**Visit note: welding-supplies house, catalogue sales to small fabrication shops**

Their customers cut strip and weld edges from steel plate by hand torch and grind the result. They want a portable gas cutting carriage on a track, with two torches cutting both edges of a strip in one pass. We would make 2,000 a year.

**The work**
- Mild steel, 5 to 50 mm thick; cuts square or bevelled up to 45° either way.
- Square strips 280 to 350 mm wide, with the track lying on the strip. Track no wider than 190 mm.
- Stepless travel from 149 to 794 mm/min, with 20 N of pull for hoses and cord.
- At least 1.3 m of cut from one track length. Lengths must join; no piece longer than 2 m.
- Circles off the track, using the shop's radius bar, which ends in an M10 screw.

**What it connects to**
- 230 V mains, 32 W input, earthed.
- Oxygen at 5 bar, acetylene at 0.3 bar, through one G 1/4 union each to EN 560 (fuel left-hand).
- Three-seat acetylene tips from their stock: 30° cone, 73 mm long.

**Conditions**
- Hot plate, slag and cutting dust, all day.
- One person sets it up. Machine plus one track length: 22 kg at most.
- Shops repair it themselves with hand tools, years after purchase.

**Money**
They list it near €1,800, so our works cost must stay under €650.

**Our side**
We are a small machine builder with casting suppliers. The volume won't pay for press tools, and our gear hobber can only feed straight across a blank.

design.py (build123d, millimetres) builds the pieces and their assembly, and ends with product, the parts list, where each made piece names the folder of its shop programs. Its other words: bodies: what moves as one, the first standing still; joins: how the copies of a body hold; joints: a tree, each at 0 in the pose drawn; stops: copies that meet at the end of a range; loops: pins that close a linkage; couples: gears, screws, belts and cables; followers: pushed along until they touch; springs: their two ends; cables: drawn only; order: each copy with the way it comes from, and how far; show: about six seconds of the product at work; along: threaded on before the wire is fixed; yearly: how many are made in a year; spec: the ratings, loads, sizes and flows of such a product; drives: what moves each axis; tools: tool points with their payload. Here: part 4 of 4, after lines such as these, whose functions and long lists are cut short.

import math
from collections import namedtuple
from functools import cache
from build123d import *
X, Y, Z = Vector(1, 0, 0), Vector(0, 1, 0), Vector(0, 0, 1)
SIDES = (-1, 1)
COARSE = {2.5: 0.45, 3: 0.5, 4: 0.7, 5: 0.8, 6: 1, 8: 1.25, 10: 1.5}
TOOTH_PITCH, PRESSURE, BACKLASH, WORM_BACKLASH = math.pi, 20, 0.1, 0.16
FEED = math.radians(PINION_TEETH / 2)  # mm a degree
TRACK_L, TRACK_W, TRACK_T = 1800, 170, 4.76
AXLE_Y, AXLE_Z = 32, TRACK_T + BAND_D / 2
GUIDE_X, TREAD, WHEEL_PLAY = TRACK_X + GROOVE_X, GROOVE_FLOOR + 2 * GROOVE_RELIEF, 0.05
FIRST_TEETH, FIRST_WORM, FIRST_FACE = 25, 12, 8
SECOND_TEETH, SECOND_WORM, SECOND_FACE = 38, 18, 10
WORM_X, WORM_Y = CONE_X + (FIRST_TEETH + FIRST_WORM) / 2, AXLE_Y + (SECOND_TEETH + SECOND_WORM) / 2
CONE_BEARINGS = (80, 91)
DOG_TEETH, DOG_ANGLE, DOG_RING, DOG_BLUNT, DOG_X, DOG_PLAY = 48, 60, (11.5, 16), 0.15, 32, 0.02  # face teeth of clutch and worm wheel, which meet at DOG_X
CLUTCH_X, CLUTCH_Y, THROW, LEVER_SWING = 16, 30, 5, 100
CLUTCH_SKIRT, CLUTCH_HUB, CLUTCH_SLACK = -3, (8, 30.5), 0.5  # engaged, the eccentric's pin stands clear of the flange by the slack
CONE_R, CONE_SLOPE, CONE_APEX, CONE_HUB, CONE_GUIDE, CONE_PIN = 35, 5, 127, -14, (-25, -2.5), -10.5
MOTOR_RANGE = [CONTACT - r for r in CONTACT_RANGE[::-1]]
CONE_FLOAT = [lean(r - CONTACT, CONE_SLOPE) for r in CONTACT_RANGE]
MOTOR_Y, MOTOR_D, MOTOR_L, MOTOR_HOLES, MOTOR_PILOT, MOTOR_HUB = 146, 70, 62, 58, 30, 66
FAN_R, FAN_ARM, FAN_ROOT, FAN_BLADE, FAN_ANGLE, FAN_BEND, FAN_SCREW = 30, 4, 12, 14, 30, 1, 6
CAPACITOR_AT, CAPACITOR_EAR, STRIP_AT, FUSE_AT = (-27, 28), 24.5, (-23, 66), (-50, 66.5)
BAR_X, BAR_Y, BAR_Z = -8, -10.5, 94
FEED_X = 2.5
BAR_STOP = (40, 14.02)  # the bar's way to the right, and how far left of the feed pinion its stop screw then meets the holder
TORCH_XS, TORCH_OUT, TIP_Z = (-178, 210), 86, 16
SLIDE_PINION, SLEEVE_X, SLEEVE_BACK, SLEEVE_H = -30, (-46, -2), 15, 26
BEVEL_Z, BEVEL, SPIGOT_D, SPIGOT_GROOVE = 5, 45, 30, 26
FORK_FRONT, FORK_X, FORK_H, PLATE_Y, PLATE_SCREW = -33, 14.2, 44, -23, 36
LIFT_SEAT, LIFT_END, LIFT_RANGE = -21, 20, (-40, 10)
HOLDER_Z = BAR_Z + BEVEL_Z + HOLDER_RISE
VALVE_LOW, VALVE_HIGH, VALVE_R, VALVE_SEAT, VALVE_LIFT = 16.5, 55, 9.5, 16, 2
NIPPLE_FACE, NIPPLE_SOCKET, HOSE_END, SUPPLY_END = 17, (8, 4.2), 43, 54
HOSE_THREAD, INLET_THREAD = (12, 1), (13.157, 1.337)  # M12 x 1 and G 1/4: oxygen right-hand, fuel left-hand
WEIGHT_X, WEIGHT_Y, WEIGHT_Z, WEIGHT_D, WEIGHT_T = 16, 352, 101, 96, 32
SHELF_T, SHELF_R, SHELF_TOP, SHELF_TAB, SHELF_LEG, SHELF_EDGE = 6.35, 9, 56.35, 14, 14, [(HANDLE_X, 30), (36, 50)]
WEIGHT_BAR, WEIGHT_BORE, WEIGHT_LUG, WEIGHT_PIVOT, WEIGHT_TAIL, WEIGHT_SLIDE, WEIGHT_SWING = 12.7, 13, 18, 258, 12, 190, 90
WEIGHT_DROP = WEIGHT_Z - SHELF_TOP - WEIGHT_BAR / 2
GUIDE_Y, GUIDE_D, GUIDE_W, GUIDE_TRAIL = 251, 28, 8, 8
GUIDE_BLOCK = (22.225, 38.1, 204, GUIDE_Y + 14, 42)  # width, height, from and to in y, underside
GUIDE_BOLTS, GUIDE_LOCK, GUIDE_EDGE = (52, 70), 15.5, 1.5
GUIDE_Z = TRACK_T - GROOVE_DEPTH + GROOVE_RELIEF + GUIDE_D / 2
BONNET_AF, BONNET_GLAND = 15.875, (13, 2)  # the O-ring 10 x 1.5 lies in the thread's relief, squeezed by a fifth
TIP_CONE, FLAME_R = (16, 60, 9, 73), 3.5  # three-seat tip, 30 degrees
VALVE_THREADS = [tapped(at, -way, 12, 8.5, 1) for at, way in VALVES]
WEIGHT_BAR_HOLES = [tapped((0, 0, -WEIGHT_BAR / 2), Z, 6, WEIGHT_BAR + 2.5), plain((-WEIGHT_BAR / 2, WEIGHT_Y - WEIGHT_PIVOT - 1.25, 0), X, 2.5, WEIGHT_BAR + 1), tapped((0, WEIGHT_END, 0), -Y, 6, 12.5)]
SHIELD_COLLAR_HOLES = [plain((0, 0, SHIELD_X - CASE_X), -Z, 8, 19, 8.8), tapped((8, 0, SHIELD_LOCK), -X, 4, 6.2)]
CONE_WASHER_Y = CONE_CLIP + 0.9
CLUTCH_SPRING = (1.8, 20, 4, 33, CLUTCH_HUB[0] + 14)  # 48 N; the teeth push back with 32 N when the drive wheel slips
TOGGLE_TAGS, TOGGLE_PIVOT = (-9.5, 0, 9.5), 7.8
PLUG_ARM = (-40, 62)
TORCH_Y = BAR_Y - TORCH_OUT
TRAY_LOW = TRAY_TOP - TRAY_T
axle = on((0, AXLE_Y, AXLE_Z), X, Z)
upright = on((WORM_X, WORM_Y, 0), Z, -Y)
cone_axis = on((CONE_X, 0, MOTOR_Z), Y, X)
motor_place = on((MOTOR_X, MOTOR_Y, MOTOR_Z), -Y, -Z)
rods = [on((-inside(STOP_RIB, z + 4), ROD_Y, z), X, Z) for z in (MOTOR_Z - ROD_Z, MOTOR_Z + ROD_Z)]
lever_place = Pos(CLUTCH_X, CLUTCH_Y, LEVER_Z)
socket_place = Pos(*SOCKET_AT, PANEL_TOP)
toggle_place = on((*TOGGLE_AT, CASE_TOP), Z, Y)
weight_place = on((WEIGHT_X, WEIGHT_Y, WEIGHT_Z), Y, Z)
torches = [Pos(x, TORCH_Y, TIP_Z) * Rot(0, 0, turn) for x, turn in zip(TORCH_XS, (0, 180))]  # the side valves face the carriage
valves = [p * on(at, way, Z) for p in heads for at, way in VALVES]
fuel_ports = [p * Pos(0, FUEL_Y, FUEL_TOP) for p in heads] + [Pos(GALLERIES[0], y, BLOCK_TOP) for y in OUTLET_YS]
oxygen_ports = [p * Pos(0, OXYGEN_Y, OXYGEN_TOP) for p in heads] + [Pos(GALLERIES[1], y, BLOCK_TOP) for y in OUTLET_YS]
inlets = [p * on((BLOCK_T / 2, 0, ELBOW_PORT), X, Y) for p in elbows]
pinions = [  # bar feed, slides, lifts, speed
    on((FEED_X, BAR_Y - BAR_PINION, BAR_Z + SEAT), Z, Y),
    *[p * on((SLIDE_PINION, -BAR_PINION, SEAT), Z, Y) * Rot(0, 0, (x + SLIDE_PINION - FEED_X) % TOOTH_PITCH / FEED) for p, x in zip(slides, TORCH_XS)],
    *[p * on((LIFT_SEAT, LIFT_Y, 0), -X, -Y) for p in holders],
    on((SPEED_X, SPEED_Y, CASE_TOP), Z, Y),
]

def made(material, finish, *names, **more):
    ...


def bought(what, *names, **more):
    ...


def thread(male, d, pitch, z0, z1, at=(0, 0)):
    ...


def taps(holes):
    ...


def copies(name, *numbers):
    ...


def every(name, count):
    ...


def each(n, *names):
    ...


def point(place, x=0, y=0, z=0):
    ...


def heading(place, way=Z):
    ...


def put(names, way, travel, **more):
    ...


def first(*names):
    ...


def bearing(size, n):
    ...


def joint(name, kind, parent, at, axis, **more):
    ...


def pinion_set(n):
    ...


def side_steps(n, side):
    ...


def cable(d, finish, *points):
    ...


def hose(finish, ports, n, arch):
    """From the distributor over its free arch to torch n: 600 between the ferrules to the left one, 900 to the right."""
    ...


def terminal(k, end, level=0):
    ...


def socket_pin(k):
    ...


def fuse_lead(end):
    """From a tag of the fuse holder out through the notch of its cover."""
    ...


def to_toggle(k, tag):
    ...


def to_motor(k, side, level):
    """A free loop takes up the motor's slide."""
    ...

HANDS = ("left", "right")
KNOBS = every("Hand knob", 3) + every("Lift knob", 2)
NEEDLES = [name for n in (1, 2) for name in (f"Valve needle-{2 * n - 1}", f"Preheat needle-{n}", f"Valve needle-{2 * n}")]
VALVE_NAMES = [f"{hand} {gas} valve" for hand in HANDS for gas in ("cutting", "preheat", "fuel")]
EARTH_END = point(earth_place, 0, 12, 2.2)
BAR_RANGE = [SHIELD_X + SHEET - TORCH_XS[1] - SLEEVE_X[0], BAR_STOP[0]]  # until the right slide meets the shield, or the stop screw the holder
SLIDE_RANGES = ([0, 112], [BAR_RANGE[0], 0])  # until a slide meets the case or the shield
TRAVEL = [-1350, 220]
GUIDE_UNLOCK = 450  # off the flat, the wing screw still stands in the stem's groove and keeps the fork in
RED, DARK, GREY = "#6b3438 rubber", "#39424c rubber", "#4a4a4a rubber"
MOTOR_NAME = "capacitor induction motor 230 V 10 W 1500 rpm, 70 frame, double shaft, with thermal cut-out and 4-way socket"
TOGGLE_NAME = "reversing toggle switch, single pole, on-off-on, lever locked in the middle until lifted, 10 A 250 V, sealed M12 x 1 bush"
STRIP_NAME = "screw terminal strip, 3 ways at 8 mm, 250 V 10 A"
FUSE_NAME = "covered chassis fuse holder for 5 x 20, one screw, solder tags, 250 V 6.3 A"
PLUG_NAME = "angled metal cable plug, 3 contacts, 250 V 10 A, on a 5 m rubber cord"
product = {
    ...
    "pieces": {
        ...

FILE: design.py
        **made("mild steel S235", "zinc steel", "Weight bar", threads=taps(WEIGHT_BAR_HOLES)),
        **made("cast iron", "#54443c paint", "Counterweight"),
        **made("free-cutting steel 11SMnPb30", "blackened steel", "Shield collar", threads=[thread(True, 6, 1, -9, -1.6), *taps(SHIELD_COLLAR_HOLES)]),
        **made("free-cutting steel 11SMnPb30", "blackened steel", "Clamp screw", threads=[thread(True, 6, 1, -18, -2)]),
        **made("free-cutting steel 11SMnPb30", "blackened steel", "Shield stud", "Clamp handle", "Spring collar", "Wheel collar", "Idle collar", "Cone collar", "Clutch eccentric"),
        **made("steel C45", "steel", "Axle", "Clutch", "Upright worm", "Cone worm", "Motor disc", "Speed rack", "Pinion", "Speed shaft"),
        **made("steel C45", "#6a625c steel", "Drive wheel", "Idle wheel", "Guide wheel"),
        **made("steel C45", "#7c7c7e steel", "Rack bar"),
        **made("phosphor bronze", "bronze", "Axle worm wheel", "First worm wheel", "Cone sleeve"),
        **made("spring steel", "blackened steel", "Clutch spring", "Cone spring"),
        **made("phenolic laminate", "#7a4a26 plastic", "Cone"),
        **made("aluminium 6061-T6", "aluminium", "Gear frame", "Motor bracket", "Guide block"),
        **made("brass C260", "brass", "Holder liner"),
        **made("stainless steel 304", "stainless steel", "Gas tube"),  # acetylene meets no alloy of over 65 % copper before the tip
        **made("brass C260", "#8f7f52 brass", "Torch barrel"),
        **made("brass CW617N", "#8f7f52 brass", "Torch head", threads=taps(VALVE_THREADS)),
        **made("brass C360", "#8f7f52 brass", "Guide fork", "Torch rack", "Distributor", "Inlet elbow"),
        **made("brass C360", "#6e6448 brass", "Pinion bush", threads=[thread(True, 16, 1, -8.5, -2)]),
        **made("brass C360", "#8f7f52 brass", "Valve bonnet", threads=[thread(True, 12, 1, -7, -BONNET_GLAND[1]), thread(False, 8, 1, -7, VALVE_LIFT)]),
        **made("brass C360", "#3c3834 brass", "Tip seat", threads=[thread(False, 20, 1, 49, 58.4)]),
        **made("brass C360", "#3c3834 brass", "Tip nut", threads=[thread(True, 20, 1, 50, 56.8)]),
        **made("brass C360", "#8f7f52 brass", "Fuel nipple", "Oxygen nipple", threads=[thread(True, *HOSE_THREAD, 5, 14)]),
        **made("brass C360", "#8f7f52 brass", "Fuel inlet", "Oxygen inlet", threads=[thread(True, *INLET_THREAD, 13.5, 24)]),
        **made("stainless steel 303", "stainless steel", "Valve needle", "Preheat needle", threads=[thread(True, 8, 1, -7, 0), thread(True, 4, 0.7, 22.9, 27)]),
        **bought("ISO7045 M2.5x10", "Terminal strip screw", "Fuse holder screw"),
        **bought("ISO7045 M3x5", "Fan screw"),
        **bought("ISO7045 M3x6", "Wire clip screw", "Gear cover screw"),
        **bought("ISO7045 M3x8", "Retainer screw", "Socket screw"),
        **bought("ISO7045 M4x8", "Panel screw", "Bottom screw", "Fan cover screw", "Shield screw", "Capacitor screw", "Earth screw"),
        **bought("ISO7045 M4x10", "Lever plate screw"),
        **bought("ISO7045 M4x12", "Motor screw"),
        **bought("ISO7045 M5x12", "Bar holder screw"),
        **bought("ISO7045 M5x16", "Handle screw"),
        **bought("ISO7045 M5x20", "Frame screw"),
        **bought("ISO7045 M5x25", "Distributor screw", "Torch holder screw"),
        **bought("ISO7045 M6x12", "Axle screw", "Bar end screw"),
        **bought("ISO7045 M6x16", "Weight bracket screw"),
        **bought("ISO7045 M6x20", "Fixing plate screw"),
        **bought("ISO10642 M3x8", "Torch rack screw"),
        **bought("ISO10642 M4x10", "Speed rack screw"),
        **bought("ISO10642 M4x20", "Capacitor plate screw"),
        **bought("ISO10642 M5x16", "Side bracket screw"),
        **bought("ISO10642 M5x25", "Bar stop screw"),
        **bought("ISO4017 M6x30", "Guide block bolt"),
        **bought("ISO4026 M4x5", "Disc set screw"),
        **bought("ISO4026 M4x16", "Knob set screw"),
        **bought("shim ring DIN 988 8 x 14 x 0.5", "Knob shim", material="steel", finish="bright steel", grams=0.4),
        **bought("ISO10511 M4", "Valve nut"),
        **bought("ISO7089 M3", "Wire clip washer"),
        **bought("ISO7089 M8", "Cone washer"),
        **bought("spring lock washer M3, DIN 127 B, 3.1 x 6.2 x 0.8", "Fan lock washer", material="zinc steel", finish="zinc steel", grams=0.11),
        **bought("spring lock washer M4, DIN 127 B, 4.1 x 7.6 x 0.9", "Motor lock washer", material="zinc steel", finish="zinc steel", grams=0.18),
        **bought("toothed lock washer DIN 6797 for M6", "Axle lock washer", material="spring steel", finish="zinc steel", grams=0.25),
        **bought("disc spring DIN 2093 C 16 x 8.2 x 0.4, free height 0.9, 130 N at 0.65", "Disc spring", material="spring steel", finish="blackened steel", grams=0.47, flexible=True),
        **bought("wave spring washer for a 35 mm bearing, free height 3, 90 N at 1.5", "Axle wave spring", material="spring steel", finish="blackened steel", grams=0.9, flexible=True),
        **bought("hollow dowel pin 8 m6 x 5.5 x 7, ground", "Frame dowel", material="steel", finish="bright steel", grams=1.4),
        **bought("grease nipple DIN 71412 A M6 x 1", "Grease nipple", material="steel", finish="zinc steel", grams=3, threads=[thread(True, 6, 1, -5.5, 0)]),
        **bought("ISO2338 3x6", "Lever stop pin"),
        **bought("ISO2338 5x12", "Eccentric pin", "Swing stop pin"),
        **bought("ISO2338 5x18", "Guide wheel pin"),
        **bought("ORING 4.2x1", "Valve O-ring", material="rubber EPDM"),  # an oxygen grade, which also bears the acetone that acetylene carries
        **bought("ORING 10x1.5", "Bonnet O-ring", material="rubber EPDM"),
        **bought("BEARING 608", "Bearing 608 inner ring", "Bearing 608 outer ring"),
        **bought("ball bearing 6300ZZ 10 x 35 x 11", "Bearing 6300 inner ring", material="steel", finish="steel", grams=13),
        **bought("ball bearing 6300ZZ 10 x 35 x 11", "Bearing 6300 outer ring", material="steel", finish="steel", grams=40),
        **bought("ball bearing 6302ZZ 15 x 42 x 13", "Bearing 6302 inner ring", material="steel", finish="steel", grams=22),
        **bought("ball bearing 6302ZZ 15 x 42 x 13", "Bearing 6302 outer ring", material="steel", finish="steel", grams=60),
        **bought("sintered bronze bush 10 x 14 x 10", "Idle wheel bush", material="sintered bronze", finish="bronze", grams=5),
        **bought("large or penny washer ISO7093 M6, 18 x 1.6, zinc steel", "Axle washer", "Bar end washer", material="steel", finish="zinc steel", grams=2.8),
        **bought("parallel key DIN6885 A 5 x 5 x 20, steel C45", "Clutch key", material="steel C45", finish="bright steel", grams=3.7),
        **bought("parallel key DIN6885 A 5 x 5 x 12, steel C45", "Wheel key", material="steel C45", finish="bright steel", grams=2.1),
        **bought("shaft circlip DIN 471 15 x 1, groove 14.3 x 1.1", "Axle circlip", material="spring steel", finish="blackened steel", grams=0.7, flexible=True),
        **bought("shaft circlip DIN 471 8 x 0.8, groove 7.6 x 0.9", "Cone circlip", "Speed circlip", material="spring steel", finish="blackened steel", grams=0.24, flexible=True),
        **bought("slotted spring pin ISO 8752 2.5 x 16", "Knob roll pin", "Lever roll pin", "Cone roll pin", "Worm wheel roll pin", "Weight roll pin", material="spring steel", finish="blackened steel", grams=0.37, flexible=True),
        **bought("slotted spring pin ISO 8752 2.5 x 12", "Clamp roll pin", material="spring steel", finish="blackened steel", grams=0.28, flexible=True),
        **bought("wing screw M4 x 8, DIN 316, zinc steel", "Shield wing screw", material="steel", finish="zinc steel", grams=3.3, threads=[thread(True, 4, 0.7, -8, 0)]),
        **bought("wing screw M6 x 16, DIN 316, zinc steel", "Guide wing screw", "Weight screw", material="steel", finish="zinc steel", grams=14, threads=[thread(True, 6, 1, -16, 0)]),
        **bought("wing screw M6 x 20, DIN 316, zinc steel", "Bar wing screw", "Swing wing screw", material="steel", finish="zinc steel", grams=15, threads=[thread(True, 6, 1, -20, 0)]),
        **bought("wing screw M6 x 30, DIN 316, blackened steel", "Slide wing screw", material="steel", finish="blackened steel", grams=17, threads=[thread(True, 6, 1, -30, 0)]),
        **bought(MOTOR_NAME, "Motor", material="steel", finish="dark grey paint", grams=680, threads=[thread(False, 4, 0.7, -9, 0, (s * MOTOR_HOLES / 2, t * MOTOR_HOLES / 2)) for s in SIDES for t in SIDES]),
        **bought(MOTOR_NAME, "Motor rotor", material="steel", finish="steel", grams=40, threads=[thread(False, 3, 0.5, -MOTOR_HUB, 3.8 - MOTOR_HUB, (s * FAN_SCREW, 0)) for s in SIDES]),
        **bought("motor run capacitor 1 uF 450 V, box with ear and flying leads", "Capacitor", material="abs filled with film and resin", finish="black plastic", grams=16),
        **bought(STRIP_NAME, "Terminal strip", material="pa6", finish="white plastic", grams=2.6),
        **bought(STRIP_NAME, "Terminal", material="brass", finish="brass", grams=1.3),
        **bought(FUSE_NAME, "Fuse holder", material="pa6", finish="black plastic", grams=1.1),
        **bought(FUSE_NAME, "Fuse clip", material="phosphor bronze", finish="tinned", grams=0.4, flexible=True),
        **bought("push-on cover for the 5 x 20 fuse holder", "Fuse cover", material="PC V0", finish="black plastic", grams=1.6),
        **bought("keyed 4-way crimp plug for the motor, 250 V 5 A", "Motor plug", material="PA6 V0", finish="white plastic", grams=2),
        **bought("insulated 3-way housing with 6.3 push-on receptacles, 250 V 10 A", "Toggle plug", material="PA6 V0", finish="white plastic", grams=4),
        **bought("insulated keyed 3-way push-on connector for the socket's pins, 250 V 10 A", "Socket connector", material="PA6 V0", finish="white plastic", grams=2.5),
        **bought("ceramic fuse 5 x 20, T 0.5 A H 250 V", "Fuse", material="ceramic", finish="white plastic", grams=1.1),
        **bought("nylon P-clip 6 mm, 10 wide, M4, black", "Wire clip", material="pa6", finish="black plastic", grams=0.65, flexible=True),
        **bought("crimp earth tag for M4, two wires of 0.75 mm2", "Earth tag", material="copper", finish="tinned", grams=1),
        **bought("toothed lock washer DIN 6797 for M4", "Earth lock washer", material="spring steel", finish="zinc steel", grams=0.1),
        **bought(TOGGLE_NAME, "Toggle switch", material="thermoset plastic", finish="black plastic", grams=19, threads=[thread(True, 12, 1, 0.5, 12)]),
        **bought(TOGGLE_NAME, "Toggle lever", material="brass", finish="chrome", grams=7.5),
        **bought("panel nut M12 x 1, 14 across flats", "Toggle nut", material="brass", finish="nickel", grams=1.2, threads=[thread(False, 12, 1, 0, 2.5)]),
        **bought("flanged metal mains inlet socket, 3 pins, 250 V 10 A", "Socket", material="zinc", finish="nickel", grams=38, threads=[thread(True, 24, 1, 4, 13)]),
        **bought(PLUG_NAME, "Plug", material="zinc", finish="nickel", grams=22),
        **bought(PLUG_NAME, "Plug ring", material="brass", finish="nickel", grams=13, threads=[thread(False, 24, 1, 5.5, 13)]),
        **bought(PLUG_NAME, "Plug boot", material="rubber", finish="#2c3036 rubber", grams=24),
        **bought("three-seat acetylene cutting tip No. 2", "Cutting tip", material="copper", finish="#4a3c36 copper", grams=88),
        **bought("press-in non-return valve cartridge for fuel gas, 5.5 x 8, opens at 10 mbar", "Non-return valve", material="stainless steel 303", finish="stainless steel", grams=1),
        **bought("fuel hose with crimped ends, M12 x 1 left-hand", "Fuel hose nut", material="brass", finish="#8f7f52 brass", grams=7, threads=[thread(False, *HOSE_THREAD, 6, 16)]),
        **bought("fuel hose with crimped ends, M12 x 1 left-hand", "Fuel hose end", material="brass", finish="#a39a80 brass", grams=14),
        **bought("oxygen hose with crimped ends, M12 x 1", "Oxygen hose nut", material="brass", finish="#8f7f52 brass", grams=7, threads=[thread(False, *HOSE_THREAD, 6, 16)]),
        **bought("oxygen hose with crimped ends, M12 x 1", "Oxygen hose end", material="brass", finish="#a39a80 brass", grams=14),
        **bought("union nut EN 560 G 1/4 left-hand", "Fuel supply nut", material="brass", finish="#a8965e brass", grams=15, threads=[thread(False, *INLET_THREAD, 15, 27)]),
        **bought("union nut EN 560 G 1/4", "Oxygen supply nut", material="brass", finish="#a8965e brass", grams=15, threads=[thread(False, *INLET_THREAD, 15, 27)]),
        **bought("hose tail EN 560 for 9 mm hose", "Supply tail", material="brass", finish="brass", grams=14),
        **bought("welding hose ISO 3821, 9 x 16", "Supply hose", material="rubber", finish=GREY, grams=3),
        **bought("worm drive hose clip 12-20", "Hose clip", material="steel", finish="zinc steel", grams=10),
    },
    "bodies": {
        "track": ["Track-1"],
        "carriage": [
            *each(1, "Case", "Panel", "Front cover", "Lever plate", "Bottom plate", "Fan cover", "Handle", "Side bracket", "Heat shield", "Shield wing screw", "Weight bracket", "Swing stop pin"),
            *each(1, "Bearing 6302 outer ring", "Axle retainer", "Worm retainer", "Cone retainer", "Gear frame", "Left gear cover", "Right gear cover", "Guide block", "Bar holder", "Holder liner", "Bar wing screw"),
            *each(1, "Capacitor plate", "Capacitor", "Capacitor screw", "Terminal strip", "Earth tag", "Earth screw", "Toggle switch", "Toggle nut", "Socket", "Plug", "Plug ring", "Plug boot"),
            *each(1, "Fuse holder", "Fuse holder screw", "Fuse", "Wire clip", "Wire clip washer", "Wire clip screw", "Fuse cover", "Toggle plug", "Socket connector", "Axle wave spring", "Grease nipple"),
            *each(1, "Distributor", "Fuel inlet", "Oxygen inlet", "Fuel supply nut", "Oxygen supply nut"),
            *[c for n in (1, 2) for c in each(n, "Shield collar", "Shield stud", "Shield screw", "Lever plate screw", "Handle screw", "Side bracket screw", "Weight bracket screw", "Bearing 6300 outer ring", "Guide rod", "Disc spring", "Frame dowel")],
            *[c for n in (1, 2) for c in each(n, "Capacitor plate screw", "Terminal strip screw", "Fuse clip", "Guide block bolt", "Distributor screw", "Inlet elbow", "Supply tail", "Supply hose", "Hose clip")],
            *[c for n in (1, 2, 3) for c in each(n, "Bearing 608 outer ring", "Frame screw", "Terminal", "Socket screw", "Bar holder screw")],
            *[c for n in (1, 2, 3, 4) for c in each(n, "Bottom screw", "Fan cover screw")],
            *[c for n in (3, 4) for gas in ("Fuel", "Oxygen") for c in each(n, f"{gas} nipple", f"{gas} hose nut", f"{gas} hose end")],
            *every("Panel screw", 8),
            *every("Retainer screw", 6),
            *every("Gear cover screw", 8),
            *every("Earth lock washer", 5),
            *copies("Pinion bush", 1, 6),
        ],
        "axle": [
            *each(1, "Axle", "Drive wheel", "Clutch key", "Wheel key", "Bearing 6302 inner ring", "Bearing 6300 inner ring", "Axle circlip", "Spring collar", "Wheel collar", "Idle collar", "Clutch spring"),
            *every("Axle washer", 2),
            *every("Axle lock washer", 2),
            *every("Axle screw", 2),
        ],
        "worm wheel": ["Axle worm wheel-1"],
        "idle wheel": each(1, "Idle wheel", "Idle wheel bush"),
        "clutch": ["Clutch-1"],
        "clutch lever": each(1, "Clutch eccentric", "Eccentric pin", "Clutch lever", "Lever stop pin", "Lever roll pin"),
        "upright worm": [*each(1, "Upright worm", "First worm wheel", "Worm wheel roll pin", "Bearing 608 inner ring"), "Bearing 6300 inner ring-2"],
        "cone worm": [*each(1, "Cone worm", "Cone collar", "Cone circlip", "Cone washer", "Cone spring"), *copies("Bearing 608 inner ring", 2, 3)],
        "cone": each(1, "Cone", "Cone sleeve", "Cone roll pin"),
        "motor slide": [*each(1, "Motor bracket", "Motor", "Motor plug", "Speed rack"), *every("Motor lock washer", 4), *every("Motor screw", 4), *every("Speed rack screw", 2)],
        "rotor": [*each(1, "Motor rotor", "Motor disc", "Disc set screw", "Fan"), *every("Fan lock washer", 2), *every("Fan screw", 2)],
        "speed knob": each(1, "Speed shaft", "Speed circlip", "Speed knob", "Knob set screw", "Knob shim"),
        "toggle": ["Toggle lever-1"],
        "guide lock": ["Guide wing screw-1"],
        "guide swivel": each(1, "Guide fork", "Guide wheel pin"),
        "guide wheel": ["Guide wheel-1"],
        "weight bar": [*each(1, "Weight bar", "Swing wing screw", "Weight roll pin"), *each(3, "Bar end washer", "Bar end screw")],
        "counterweight": each(1, "Counterweight", "Weight screw"),
        "bar": ["Rack bar-1", "Bar stop screw-1", *every("Bar end washer", 2), *every("Bar end screw", 2)],
        **{name: [*each(n, "Pinion", "Knob roll pin"), KNOBS[n - 1]] for n, name in enumerate(("feed knob", "left slide knob", "right slide knob", "left lift knob", "right lift knob"), 1)},
        **{f"{hand} slide": [*each(n, "Torch slide", "Slide wing screw", "Fixing plate", "Fixing plate screw", "Clamp screw", "Clamp handle", "Clamp roll pin"), f"Pinion bush-{1 + n}"] for n, hand in enumerate(HANDS, 1)},
        **{f"{hand} holder": [*each(n, "Torch holder", "Torch holder screw"), f"Pinion bush-{3 + n}"] for n, hand in enumerate(HANDS, 1)},
        **{
            f"{hand} torch": [
                *each(n, "Torch head", "Torch barrel", "Tip seat", "Cutting tip", "Tip nut", "Torch rack", "Fuel nipple", "Oxygen nipple", "Fuel hose nut", "Oxygen hose nut", "Fuel hose end", "Oxygen hose end", "Non-return valve"),
                *[c for k in range(3 * n - 2, 3 * n + 1) for c in each(k, "Gas tube", "Valve bonnet", "Bonnet O-ring")],
                *copies("Torch rack screw", 2 * n - 1, 2 * n),
            ]
            for n, hand in enumerate(HANDS, 1)
        },
        **{name: [NEEDLES[k - 1], *each(k, "Valve O-ring", "Valve knob", "Valve nut")] for k, name in enumerate(VALVE_NAMES, 1)},
    },
    "joins": [
        *[[f"Bearing {ring} ring-{n}", seat, "press"] for ring, n, seat in (("6302 inner", 1, "Axle-1"), ("6300 inner", 1, "Axle-1"), ("6300 inner", 2, "Upright worm-1"), ("608 inner", 1, "Upright worm-1"), ("608 inner", 2, "Cone worm-1"), ("608 inner", 3, "Cone worm-1"))],
        *[[dowel, "Gear frame-1", "press"] for dowel in every("Frame dowel", 2)],
        *[[a, b, "press"] for a, b in (each(1, "Idle wheel bush", "Idle wheel"), each(1, "Eccentric pin", "Clutch eccentric"), each(1, "Lever stop pin", "Clutch lever"), each(1, "Guide wheel pin", "Guide fork"), each(1, "Clutch key", "Axle"))],
        *[[a, b, "press"] for a, b in (each(1, "Lever roll pin", "Clutch lever"), each(1, "Cone roll pin", "Cone"), each(1, "Worm wheel roll pin", "First worm wheel"))],
        *[[a, b, "press"] for a, b in (each(1, "Cone roll pin", "Cone sleeve"), each(1, "Weight roll pin", "Weight bar"), each(1, "Swing stop pin", "Weight bracket"))],
        *[[a, b, "press"] for a, b in (each(1, "Motor plug", "Motor"), each(1, "Toggle plug", "Toggle switch"), each(1, "Socket connector", "Socket"), each(1, "Fuse cover", "Fuse holder"))],
        *[[*each(n, "Non-return valve", "Fuel nipple"), "press"] for n in (1, 2)],
        *[[pin, knob, "press"] for pin, knob in zip(every("Knob roll pin", 5), KNOBS)],
        *[[*each(n, "Clamp roll pin", part), "press"] for n in (1, 2) for part in ("Clamp screw", "Clamp handle")],
        *[[*each(n, "Supply hose", part), how] for n in (1, 2) for part, how in (("Hose clip", "clamp"), ("Supply tail", "press"))],
        *[["Fuse-1", clip, "snap"] for clip in every("Fuse clip", 2)],
        # Silver brazed by torch in two steps: the gas ways with ISO 17672 Ag 244 (solid to 675 C), then the barrel with Ag 156 (runs at 655 C),
        # with stop-off paste in its tapped holes. No soft solder is used.
        *[[f"Gas tube-{k}", f"{end}-{(k + 2) // 3}", "solder"] for k in range(1, 7) for end in ("Torch head", "Tip seat")],
        *[[*each(n, part, "Torch head"), "solder"] for n in (1, 2) for part in ("Torch barrel", "Fuel nipple", "Oxygen nipple")],
        *[[*each(n, "Torch barrel", "Tip seat"), "solder"] for n in (1, 2)],
        *[[part, "Distributor-1", "solder"] for part in (*copies("Fuel nipple", 3, 4), *copies("Oxygen nipple", 3, 4), *every("Inlet elbow", 2))],
        ["Fuel inlet-1", "Inlet elbow-1", "solder"],
        ["Oxygen inlet-1", "Inlet elbow-2", "solder"],
    ],
    "joints": [
        joint("travel", "slide", "track", (GUIDE_X, AXLE_Y, TRACK_T), Y, moves="carriage", range=TRAVEL, lifts_off=True),
        joint("axle", "hinge", "carriage", axle.position, X),
        joint("worm wheel", "hinge", "carriage", point(axle, z=WORM_X), X),
        joint("idle wheel", "hinge", "axle", point(axle, z=84), X),
        joint("clutch", "slide", "axle", point(axle, z=CLUTCH_X), X, range=[CLUTCH_SLACK - THROW, 0]),
        joint("clutch lever", "hinge", "carriage", lever_place.position, Z, range=[-LEVER_SWING, 0]),
        joint("upright worm", "hinge", "carriage", point(upright, z=AXLE_Z), Z),
        joint("cone worm", "hinge", "carriage", point(cone_axis, z=CONE_BEARINGS[1]), Y),
        joint("cone", "slide", "cone worm", point(cone_axis, z=CONE_APEX + CONE_PIN), Y, range=[CONE_FLOAT[0] - 0.8, CONE_FLOAT[1] + 0.8]),
        joint("speed knob", "hinge", "carriage", pinions[5].position, Z, range=[-x / FEED for x in MOTOR_RANGE[::-1]], holds_by=["Disc spring-2", "Knob shim-1"]),

        joint("motor slide", "slide", "carriage", rods[1].position, X, range=MOTOR_RANGE),
        joint("rotor", "hinge", "motor slide", motor_place.position, Y),
        joint("toggle", "hinge", "carriage", point(toggle_place, z=TOGGLE_PIVOT), X, range=[-13, 13], holds_by=each(1, "Toggle switch", "Toggle lever")),
        joint("guide lock", "screw", "carriage", (GUIDE_X, GUIDE_Y + 10, GUIDE_BLOCK[4] + GUIDE_LOCK), Y, pitch=COARSE[6], range=[0, GUIDE_UNLOCK]),
        # It swivels only off the track, for circles; the last 44 of the travel, where it has run off the end
        joint("guide swivel", "hinge", "carriage", (GUIDE_X, GUIDE_Y, GUIDE_BLOCK[4] + GUIDE_LOCK), Z, after={"travel": TRAVEL[1], "guide lock": GUIDE_UNLOCK}, holds_by=["Guide wing screw-1", "Guide fork-1"]),
        joint("guide wheel", "hinge", "guide swivel", (GUIDE_X, GUIDE_Y + GUIDE_TRAIL, GUIDE_Z), X),
        joint("weight swing", "hinge", "carriage", (WEIGHT_X, WEIGHT_PIVOT, SHELF_TOP), Z, moves="weight bar", range=[0, WEIGHT_SWING], holds_by=each(1, "Swing wing screw", "Weight bracket")),
        joint("weight slide", "slide", "weight bar", point(weight_place, -WEIGHT_DROP, 0, WEIGHT_T / 2), Y, moves="counterweight", range=[0, WEIGHT_SLIDE], holds_by=each(1, "Weight screw", "Weight bar")),
        joint("feed knob", "hinge", "carriage", pinions[0].position, Z),
        joint("bar feed", "slide", "carriage", (FEED_X, BAR_Y, BAR_Z), X, moves="bar", range=BAR_RANGE, holds_by=["Holder liner-1", "Rack bar-1"]),
        *[
            j
            for n, (hand, x) in enumerate(zip(HANDS, TORCH_XS), 1)
            for j in (
                joint(f"{hand} slide", "slide", "bar", (x + SLIDE_PINION, BAR_Y, BAR_Z), X, range=SLIDE_RANGES[n - 1], holds_by=[f"Torch slide-{n}", "Rack bar-1"]),
                joint(f"{hand} slide knob", "hinge", f"{hand} slide", pinions[n].position, Z),
                joint(f"{hand} bevel", "hinge", f"{hand} slide", (x, BAR_Y + PLATE_Y, BAR_Z + BEVEL_Z), Y, moves=f"{hand} holder", range=[-BEVEL, BEVEL], holds_by=each(n, "Fixing plate", "Torch holder")),
                joint(f"{hand} lift", "slide", f"{hand} holder", (x, TORCH_Y, HOLDER_Z), Z, moves=f"{hand} torch", range=LIFT_RANGE, after={f"{hand} bevel": -math.copysign(BEVEL, x)}, holds_by=each(n, "Torch holder", "Torch barrel")),
                joint(f"{hand} lift knob", "hinge", f"{hand} holder", pinions[2 + n].position, -X),
            )
        ],
        *[joint(name, "screw", f"{HANDS[k // 3]} torch", point(p), heading(p), pitch=1, range=[0, 360 * VALVE_LIFT]) for k, (name, p) in enumerate(zip(VALVE_NAMES, valves))],
    ],
    "stops": [
        *[{"joint": "speed knob", "at": -x / FEED, "between": each(1, part, "Case")} for part, x in zip(("Motor bracket", "Speed rack"), MOTOR_RANGE)],
        *[{"joint": "weight swing", "at": at, "between": each(1, "Weight bar", "Swing stop pin")} for at in (0, WEIGHT_SWING)],
        *[{"joint": "weight slide", "at": at, "between": ["Counterweight-1", stop]} for at, stop in ((0, "Weight roll pin-1"), (WEIGHT_SLIDE, "Bar end washer-3"))],
        *[{"joint": "clutch lever", "at": at, "between": ["Lever stop pin-1", "Lever plate-1"]} for at in (-LEVER_SWING, 0)],
        {"joint": "bar feed", "at": BAR_STOP[0], "between": each(1, "Bar stop screw", "Bar holder")},
        *[{"joint": f"{hand} slide", "at": 0, "between": each(n, "Torch slide", "Bar end washer")} for n, hand in enumerate(HANDS, 1)],
        *[{"joint": f"{hand} bevel", "at": s * BEVEL, "between": each(n, "Torch holder", "Fixing plate")} for n, hand in enumerate(HANDS, 1) for s in SIDES],
    ],
    # With the clutch out, its teeth stand 3 clear and the axle runs free. They seat every 5.2 of travel; the loop is the engaged state
    "loops": [{"between": ["worm wheel", "clutch"], "type": "slot", "at": point(axle, 0, sum(DOG_RING) / 2, DOG_X), "axis": list(Y), "along": list(X)}],
    "couples": [
        {"follows": "axle", "drive": "travel", "between": ["Drive wheel-1", "Track-1"], "friction": True},
        {"follows": "guide wheel", "drive": "travel", "between": ["Guide wheel-1", "Track-1"], "friction": True},
        {"follows": "upright worm", "drive": "worm wheel", "ratio": -SECOND_TEETH, "between": ["Upright worm-1", "Axle worm wheel-1"]},
        {"follows": "cone worm", "drive": "upright worm", "ratio": FIRST_TEETH, "between": ["Cone worm-1", "First worm wheel-1"]},
        {"follows": "rotor", "drive": "cone worm", "between": ["Motor disc-1", "Cone-1"], "friction": True},  # 1:1 as set; the speed knob varies it from 11:24 to 8:3
        {"follows": "motor slide", "drive": "speed knob", "ratio": -FEED, "between": ["Speed rack-1", "Speed shaft-1"]},
        {"follows": "feed knob", "drive": "bar feed", "ratio": -1 / FEED, "between": ["Pinion-1", "Rack bar-1"]},
        *[{"follows": f"{hand} slide knob", "drive": f"{hand} slide", "ratio": 1 / FEED, "between": [f"Pinion-{1 + n}", "Rack bar-1"]} for n, hand in enumerate(HANDS, 1)],
        *[{"follows": f"{hand} lift knob", "drive": f"{hand} lift", "ratio": 1 / FEED, "between": [f"Pinion-{3 + n}", f"Torch rack-{n}"]} for n, hand in enumerate(HANDS, 1)],
    ],
    "followers": [
        {"joint": "clutch", "between": ["Clutch-1", "Eccentric pin-1"], "toward": 1},
        {"joint": "cone", "between": ["Cone-1", "Motor disc-1"], "toward": 1},
    ],
    "springs": [
        {"copy": "Clutch spring-1", "from": ["axle", point(axle, z=CLUTCH_HUB[0] - CLUTCH_SPRING[4])], "to": ["clutch", point(axle, z=CLUTCH_HUB[0])]},
        {"copy": "Cone spring-1", "from": ["cone worm", point(cone_axis, z=CONE_WASHER_Y + 1.6)], "to": ["cone", point(cone_axis, z=CONE_APEX + CONE_HUB)]},
    ],
    # The drive wheel's hardened knurl grips the dry track with 0.41, and slips before the cone does at any speed.
    "drives": [{"joint": "travel", "by": ["Motor-1", "Motor rotor-1"], "rated": 20, "peak": 24, "speed": 14.4}],
    "tools": [{"on": f"Cutting tip-{n}", "at": point(p), "payload_kg": 0} for n, p in enumerate(torches, 1)],
    "cables": [
        hose(RED, fuel_ports, 0, [(22, 128, 242), (18, 79, 301), (6, 5, 323), (-6, -69, 344), (-37, -118, 393), (-104, -124, 416), (-165, -102, 380)]),
        hose(DARK, oxygen_ports, 0, [(23, 167, 243), (-9, 180, 309), (-50, 154, 365), (-83, 91, 391), (-97, 17, 404), (-122, -54, 407), (-158, -102, 364)]),
        hose(RED, fuel_ports, 1, [(11, 165, 232), (-11, 101, 255), (-76, 78, 278), (-121, 108, 327), (-100, 158, 378), (-32, 168, 397), (23, 122, 398), (43, 53, 402), (52, -17, 406), (81, -77, 404), (118, -112, 385), (168, -111, 368)]),
        hose(DARK, oxygen_ports, 1, [(3, 176, 253), (-40, 137, 301), (-77, 83, 339), (-112, 24, 370), (-140, -41, 395), (-138, -111, 422), (-83, -157, 427), (-10, -158, 422), (60, -140, 411), (127, -114, 397), (184, -91, 358)]),
        cable(16, GREY, ("carriage", point(inlets[0], z=SUPPLY_END), heading(inlets[0])), *[("carriage", p) for p in ((-45, 250, 212), (-116, 275, 150), (-158, 300, 65), (-125, 350, 9), (-100, 440, 8), (-42, 504, 8), (154, 680, 8), (297, 709, 8), (420, 634, 8))], ("carriage", (538, 395, 8), (0.3, -1, 0))),
        cable(16, GREY, ("carriage", point(inlets[1], z=SUPPLY_END), heading(inlets[1])), *[("carriage", p) for p in ((-20, 272, 225), (-100, 305, 181), (-152, 335, 80), (-136, 390, 9), (-105, 475, 8), (-38, 545, 8), (133, 699, 8), (305, 760, 8), (436, 695, 8))], ("carriage", (580, 521, 8), (0.6, -1, 0))),
        cable(10, GREY, ("carriage", point(socket_place, PLUG_ARM[0], 0, PLUG_ARM[1]), -X), *[("carriage", p) for p in ((-114, 112, 158), (-196, 170, 97), (-220, 200, 45))], ("carriage", (-214, 300, 5), Y)),
        cable(1.8, "brown plastic", *fuse_lead(1), ("carriage", (-46, 93, 102), (0.5, 1, 0.5)), ("carriage", socket_pin(0), Z)),
        cable(1.8, "brown plastic", *fuse_lead(-1), ("carriage", (-43.5, 44, 98), X), ("carriage", (-37, 50.5, 96.5), Y), ("carriage", (-37, 72, 96.5), Y), *to_toggle(2, 1)),
        cable(1.8, "black plastic", ("carriage", terminal(0, 1, 1), Y), *to_toggle(6, 2)),
        cable(1.8, "red plastic", ("carriage", terminal(1, 1, 1), Y), *to_toggle(1, 0)),
        cable(1.8, "blue plastic", ("carriage", socket_pin(1), -Z), ("carriage", (-24, 92, 99), (1, -0.7, 0)), ("carriage", terminal(2, 1, -1), -Y)),
        cable(1.8, "green plastic", ("carriage", socket_pin(2), (0, -1, -1)), ("carriage", (-37, 95, 107), (0.3, -1, 0)), ("carriage", (-32, 89, 109), -Y), ("carriage", EARTH_END, -X)),
        *[cable(1.8, colour, ("carriage", terminal(k, 1, level), Y), *to_motor(*way)) for k, level, way, colour in ((0, -1, (4, -1, -1), "black plastic"), (1, -1, (5, 1, -1), "red plastic"), (2, 1, (0, 1, 1), "blue plastic"))],
        cable(1.8, "green plastic", ("carriage", EARTH_END, X), *to_motor(3, -1, 1)),
        *[cable(1.8, "black plastic", ("carriage", (CAPACITOR_AT[0] + s * 9.25, CAPACITOR_AT[1] + 11.5, TRAY_LOW - 6.5), Y), ("carriage", terminal(k, -1), Y)) for k, s in enumerate(SIDES)],
    ],
    # Set screws, the bar's stop screw, fixing plate screws and the screws of gear frame, retainers and speed rack go in with thread locker. Each fixing plate screw is backed
    # off an eighth of a turn, so that the plate can rock when its clamp is opened. Gas parts are fitted free of grease. Bearings are pressed on their
    # shafts by the inner ring and slide into their seats. The gear covers go on with sealant, and the housing takes 70 g of tacky grease once the axle is in.
    # The loom is wired to the capacitor plate on the bench and laid in the trough; the socket is plugged above its hole, motor and toggle from below.
    "order": [
        first("Track-1"),
        {"group": "motor unit", "steps": [
            first("Motor bracket-1"),
            put(each(1, "Motor", "Motor rotor"), Y, 30),
            put(every("Motor lock washer", 4), -Y, 60),
            put(every("Motor screw", 4), -Y, 60),
            put("Motor disc-1", -Y, 25),
            put("Disc set screw-1", -Z, 10),
            put("Fan-1", Y, 15),
            put(every("Fan lock washer", 2), Y, 15),
            put(every("Fan screw", 2), Y, 15),
            put("Speed rack-1", -Y, 25),
            put(every("Speed rack screw", 2), Z, 15),
        ]},
        {"group": "upright unit", "steps": [first("Upright worm-1"), put("First worm wheel-1", Z, 30), put("Worm wheel roll pin-1", Y, 20), put(bearing(6300, 2), Z, 15), put(bearing(608, 1), -Z, 12)]},
        {"group": "cone unit", "steps": [first("Cone worm-1"), put(bearing(608, 2), Y, 50), put("Cone collar-1", Y, 45), put(bearing(608, 3), Y, 40), put("Cone circlip-1", Y, 30)]},
        {"group": "worm unit", "steps": [
            first("Gear frame-1"),
            put("@upright unit", Z, 75),
            put("Worm retainer-1", Z, 10),
            put(copies("Retainer screw", 3, 4), Z, 12),
            put("@cone unit", Y, 60, lead=TOOTH_PITCH, at=point(cone_axis, z=WORM_Y)),
            put("Cone retainer-1", Y, 30),
            put(copies("Retainer screw", 5, 6), Y, 30),
            put("Cone washer-1", Y, 30),
            put("Cone spring-1", Y, 30),
            put("Cone sleeve-1", Y, 30),
            put("Cone-1", Y, 30),
            put("Cone roll pin-1", -X, 50),
            put([*every("Frame dowel", 2), "Grease nipple-1"], Z, 30),
            *[step for n, s in enumerate(SIDES, 1) for step in (put(f"{HANDS[n - 1].title()} gear cover-1", s * X, 10), put(copies("Gear cover screw", *range(4 * n - 3, 4 * n + 1)), s * X, 10))],
        ]},
        {"group": "axle unit", "steps": [
            first("Axle-1"),
            put("Axle circlip-1", -X, 30),
            put(bearing(6302, 1), -X, 30),
            put("Spring collar-1", X, 160),
            put("Clutch spring-1", X, 110),
            put("Clutch key-1", Z, 15),
            put("Clutch-1", X, 100),
            put("Axle worm wheel-1", X, 60),
            put("Wheel collar-1", X, 50),
            put(bearing(6300, 1), X, 30),
        ]},
        {"group": "electrics", "steps": [
            first("Capacitor plate-1"),
            put("Capacitor-1", -Z, 20),
            put(["Terminal strip-1", *every("Terminal", 3)], -Z, 20),
            put(["Fuse holder-1", *every("Fuse clip", 2)], -Z, 20),
            put(["Capacitor screw-1", "Fuse holder screw-1", *every("Terminal strip screw", 2)], -Z, 25),
            put("Fuse-1", -Z, 15),
            put("Fuse cover-1", -Z, 20),
        ]},
        {"group": "lever", "steps": [first("Clutch lever-1"), put("Lever stop pin-1", -Z, 10)]},
        {"group": "clutch control", "steps": [first("Clutch eccentric-1"), put("Eccentric pin-1", -Z, 12), put("Front cover-1", Z, 25), put("Lever plate-1", Z, 25), put("@lever", Z, 20), put("Lever roll pin-1", -Y, 20)]},
        {"group": "speed control", "steps": [first("Speed shaft-1"), *[put(part, Z, 45) for part in ("Pinion bush-6", *every("Disc spring", 2), "Knob shim-1", "Speed circlip-1")]]},
        {"group": "weight shelf", "steps": [first("Weight bracket-1"), put("Swing stop pin-1", Z, 15)]},
        {"group": "weight", "steps": [first("Weight bar-1"), put("Weight roll pin-1", X, 20), put("Counterweight-1", Y, 230), put("Weight screw-1", -Z, 20), put("Bar end washer-3", Y, 10), put("Bar end screw-3", Y, 15)]},
        {"group": "panel", "steps": [first("Panel-1"), put(each(1, "Toggle switch", "Toggle lever"), -Z, 35), put("Toggle nut-1", Z, 35)]},
        {"group": "socket", "steps": [first("Socket-1"), put("Socket connector-1", -Z, 10)]},
        {"group": "idler", "steps": [first("Idle wheel-1"), put("Idle wheel bush-1", X, 15)]},
        {"group": "guide", "steps": [first("Guide fork-1"), put("Guide wheel-1", -Z, 25), put("Guide wheel pin-1", X, 25), put("Guide block-1", Z, 35), put("Guide wing screw-1", Y, 20)]},
        {"group": "shield", "steps": [first("Heat shield-1"), put(every("Shield screw", 2), X, 12), put(every("Shield stud", 2), -X, 12)]},
        {"group": "distributor", "steps": [
            first("Distributor-1"),
            put([*copies("Fuel nipple", 3, 4), *copies("Oxygen nipple", 3, 4)], Z, 10),
            put(every("Inlet elbow", 2), Y, 10),
            put(each(1, "Fuel inlet", "Oxygen inlet"), heading(inlets[0]), 10),
        ]},
        {"group": "tractor", "steps": [
            first("Case-1"),
            put("@electrics", -Z, 110),
            put(every("Capacitor plate screw", 2), Z, 25),
            *[put(part, -Z, 110) for part in each(1, "Earth tag", "Earth lock washer", "Earth screw", "Wire clip", "Wire clip washer", "Wire clip screw")],
            put("@motor unit", -Z, 105),
            put(every("Guide rod", 2), X, 145),
            put("Axle wave spring-1", -X, 160),
            put("@worm unit", -Z, 95),
            put(every("Frame screw", 3), Z, 50),
            put("@axle unit", -X, 175, lead=TOOTH_PITCH * SECOND_TEETH * SECOND_WORM, at=point(axle)),
            put("Axle retainer-1", -X, 20),
            put(copies("Retainer screw", 1, 2), -X, 12),
            put("Wheel key-1", Z, 6),
            put("Drive wheel-1", -X, 25),
            put("Idle collar-1", X, 20),
            put("@idler", X, 25),
            *[put(f"{part}-{n}", s * X, 15) for n, s in enumerate(SIDES, 1) for part in ("Axle washer", "Axle lock washer", "Axle screw")],
            put("@speed control", Z, 45),
            put("@panel", Z, 40),
            put("@clutch control", Z, 70),
            put(copies("Earth lock washer", 2, 3, 4, 5), Z, 12),
            put(every("Panel screw", 8), Z, 12),
            put(every("Lever plate screw", 2), Z, 15),
            put("Speed knob-1", Z, 25),
            put("Knob set screw-1", Y, 25),
            put("@socket", Z, 25),
            put(every("Socket screw", 3), Z, 20),
            {"put": ["Motor plug-1"], "path": [[-53, 0, 0], [0, 0, -100]]},
            put("Toggle plug-1", -Z, 95),
            put("Bottom plate-1", -Z, 40),
            put(every("Bottom screw", 4), -Z, 12),
            put("Fan cover-1", Y, 10),
            put(every("Fan cover screw", 4), Y, 12),
            put("Handle-1", Y, 15),
            put(every("Handle screw", 2), Y, 20),
            put("Side bracket-1", -X, 15),
            put(every("Side bracket screw", 2), -X, 20),
            put("@guide", X, 20),
            put(every("Guide block bolt", 2), X, 35),
            put(every("Shield collar", 2), X, 12),
            put("@shield", X, 25),
            put("Shield wing screw-1", Z, 10),
            put("Bar holder-1", -Y, 15),
            put(every("Bar holder screw", 3), -Y, 45),
        ]},
        put("@tractor", Z, 30),
        {"put": ["Holder liner-1"], "path": [[0, 0, -8], [80, 0, 0]]},
        put("Rack bar-1", X, 300),
        put("Bar stop screw-1", Z, 40),
        put("Bar wing screw-1", Z, 25),
        *pinion_set(1),
        *side_steps(1, -1),
        *side_steps(2, 1),
        put("@distributor", Z, 35),
        put(every("Distributor screw", 2), Z, 45),
        put("@weight shelf", Y, 60),
        put(every("Weight bracket screw", 2), Y, 25),
        {"put": ["@weight"], "path": [[0, 0, 8], [0, 80, 0]]},
        put("Swing wing screw-1", -Z, 22),
        *[put(each(n, f"{gas} hose nut", f"{gas} hose end"), Z, 20) for n in range(1, 5) for gas in ("Fuel", "Oxygen")],
        *[put(parts, heading(inlets[0]), 45) for parts in (every("Supply tail", 2), each(1, "Fuel supply nut", "Oxygen supply nut"), every("Supply hose", 2), every("Hose clip", 2))],
        put(each(1, "Plug", "Plug ring", "Plug boot"), Z, 20),
    ],
    "show": [
        {"move": {"bar feed": -20, "left slide": 30, "right slide": -20, "left lift": -8, "right bevel": -35, "speed knob": 60}, "seconds": 1.2},
        {"move": {"right lift": -24, **{name: 180 if "preheat" in name else 360 for name in VALVE_NAMES}, "toggle": 13}, "seconds": 1},
        {"move": {"travel": -300}, "seconds": 3.5, "steady": True},
        {"move": {"toggle": 0, **{name: 0 for name in VALVE_NAMES}, "left lift": 8, "right lift": 8}, "seconds": 0.8},
    ],
    "spec": {
        "grams": 13000 + 5800,
        "volts": 230,
        "watts": 32,
        "mates": [[inlet, "G1/4"] for inlet in each(1, "Fuel inlet", "Oxygen inlet")],
        "flows": [
            {"of": gas, "bar": bar, "in": point(ports[n], z=HOSE_END - 2), "out": point(torch, r, 0, 2), "open": {valve: 360 * VALVE_LIFT}, "shut": {valve: 0}, "bore": 0.9 if "preheat" in valve else 1.2}
            for n, torch in enumerate(torches)
            for valve, gas, bar, ports, r in zip(VALVE_NAMES[3 * n :], ("oxygen", "oxygen", "acetylene"), (5, 5, 0.3), (oxygen_ports, oxygen_ports, fuel_ports), (0, FLAME_R, FLAME_R))
        ],
    },
}
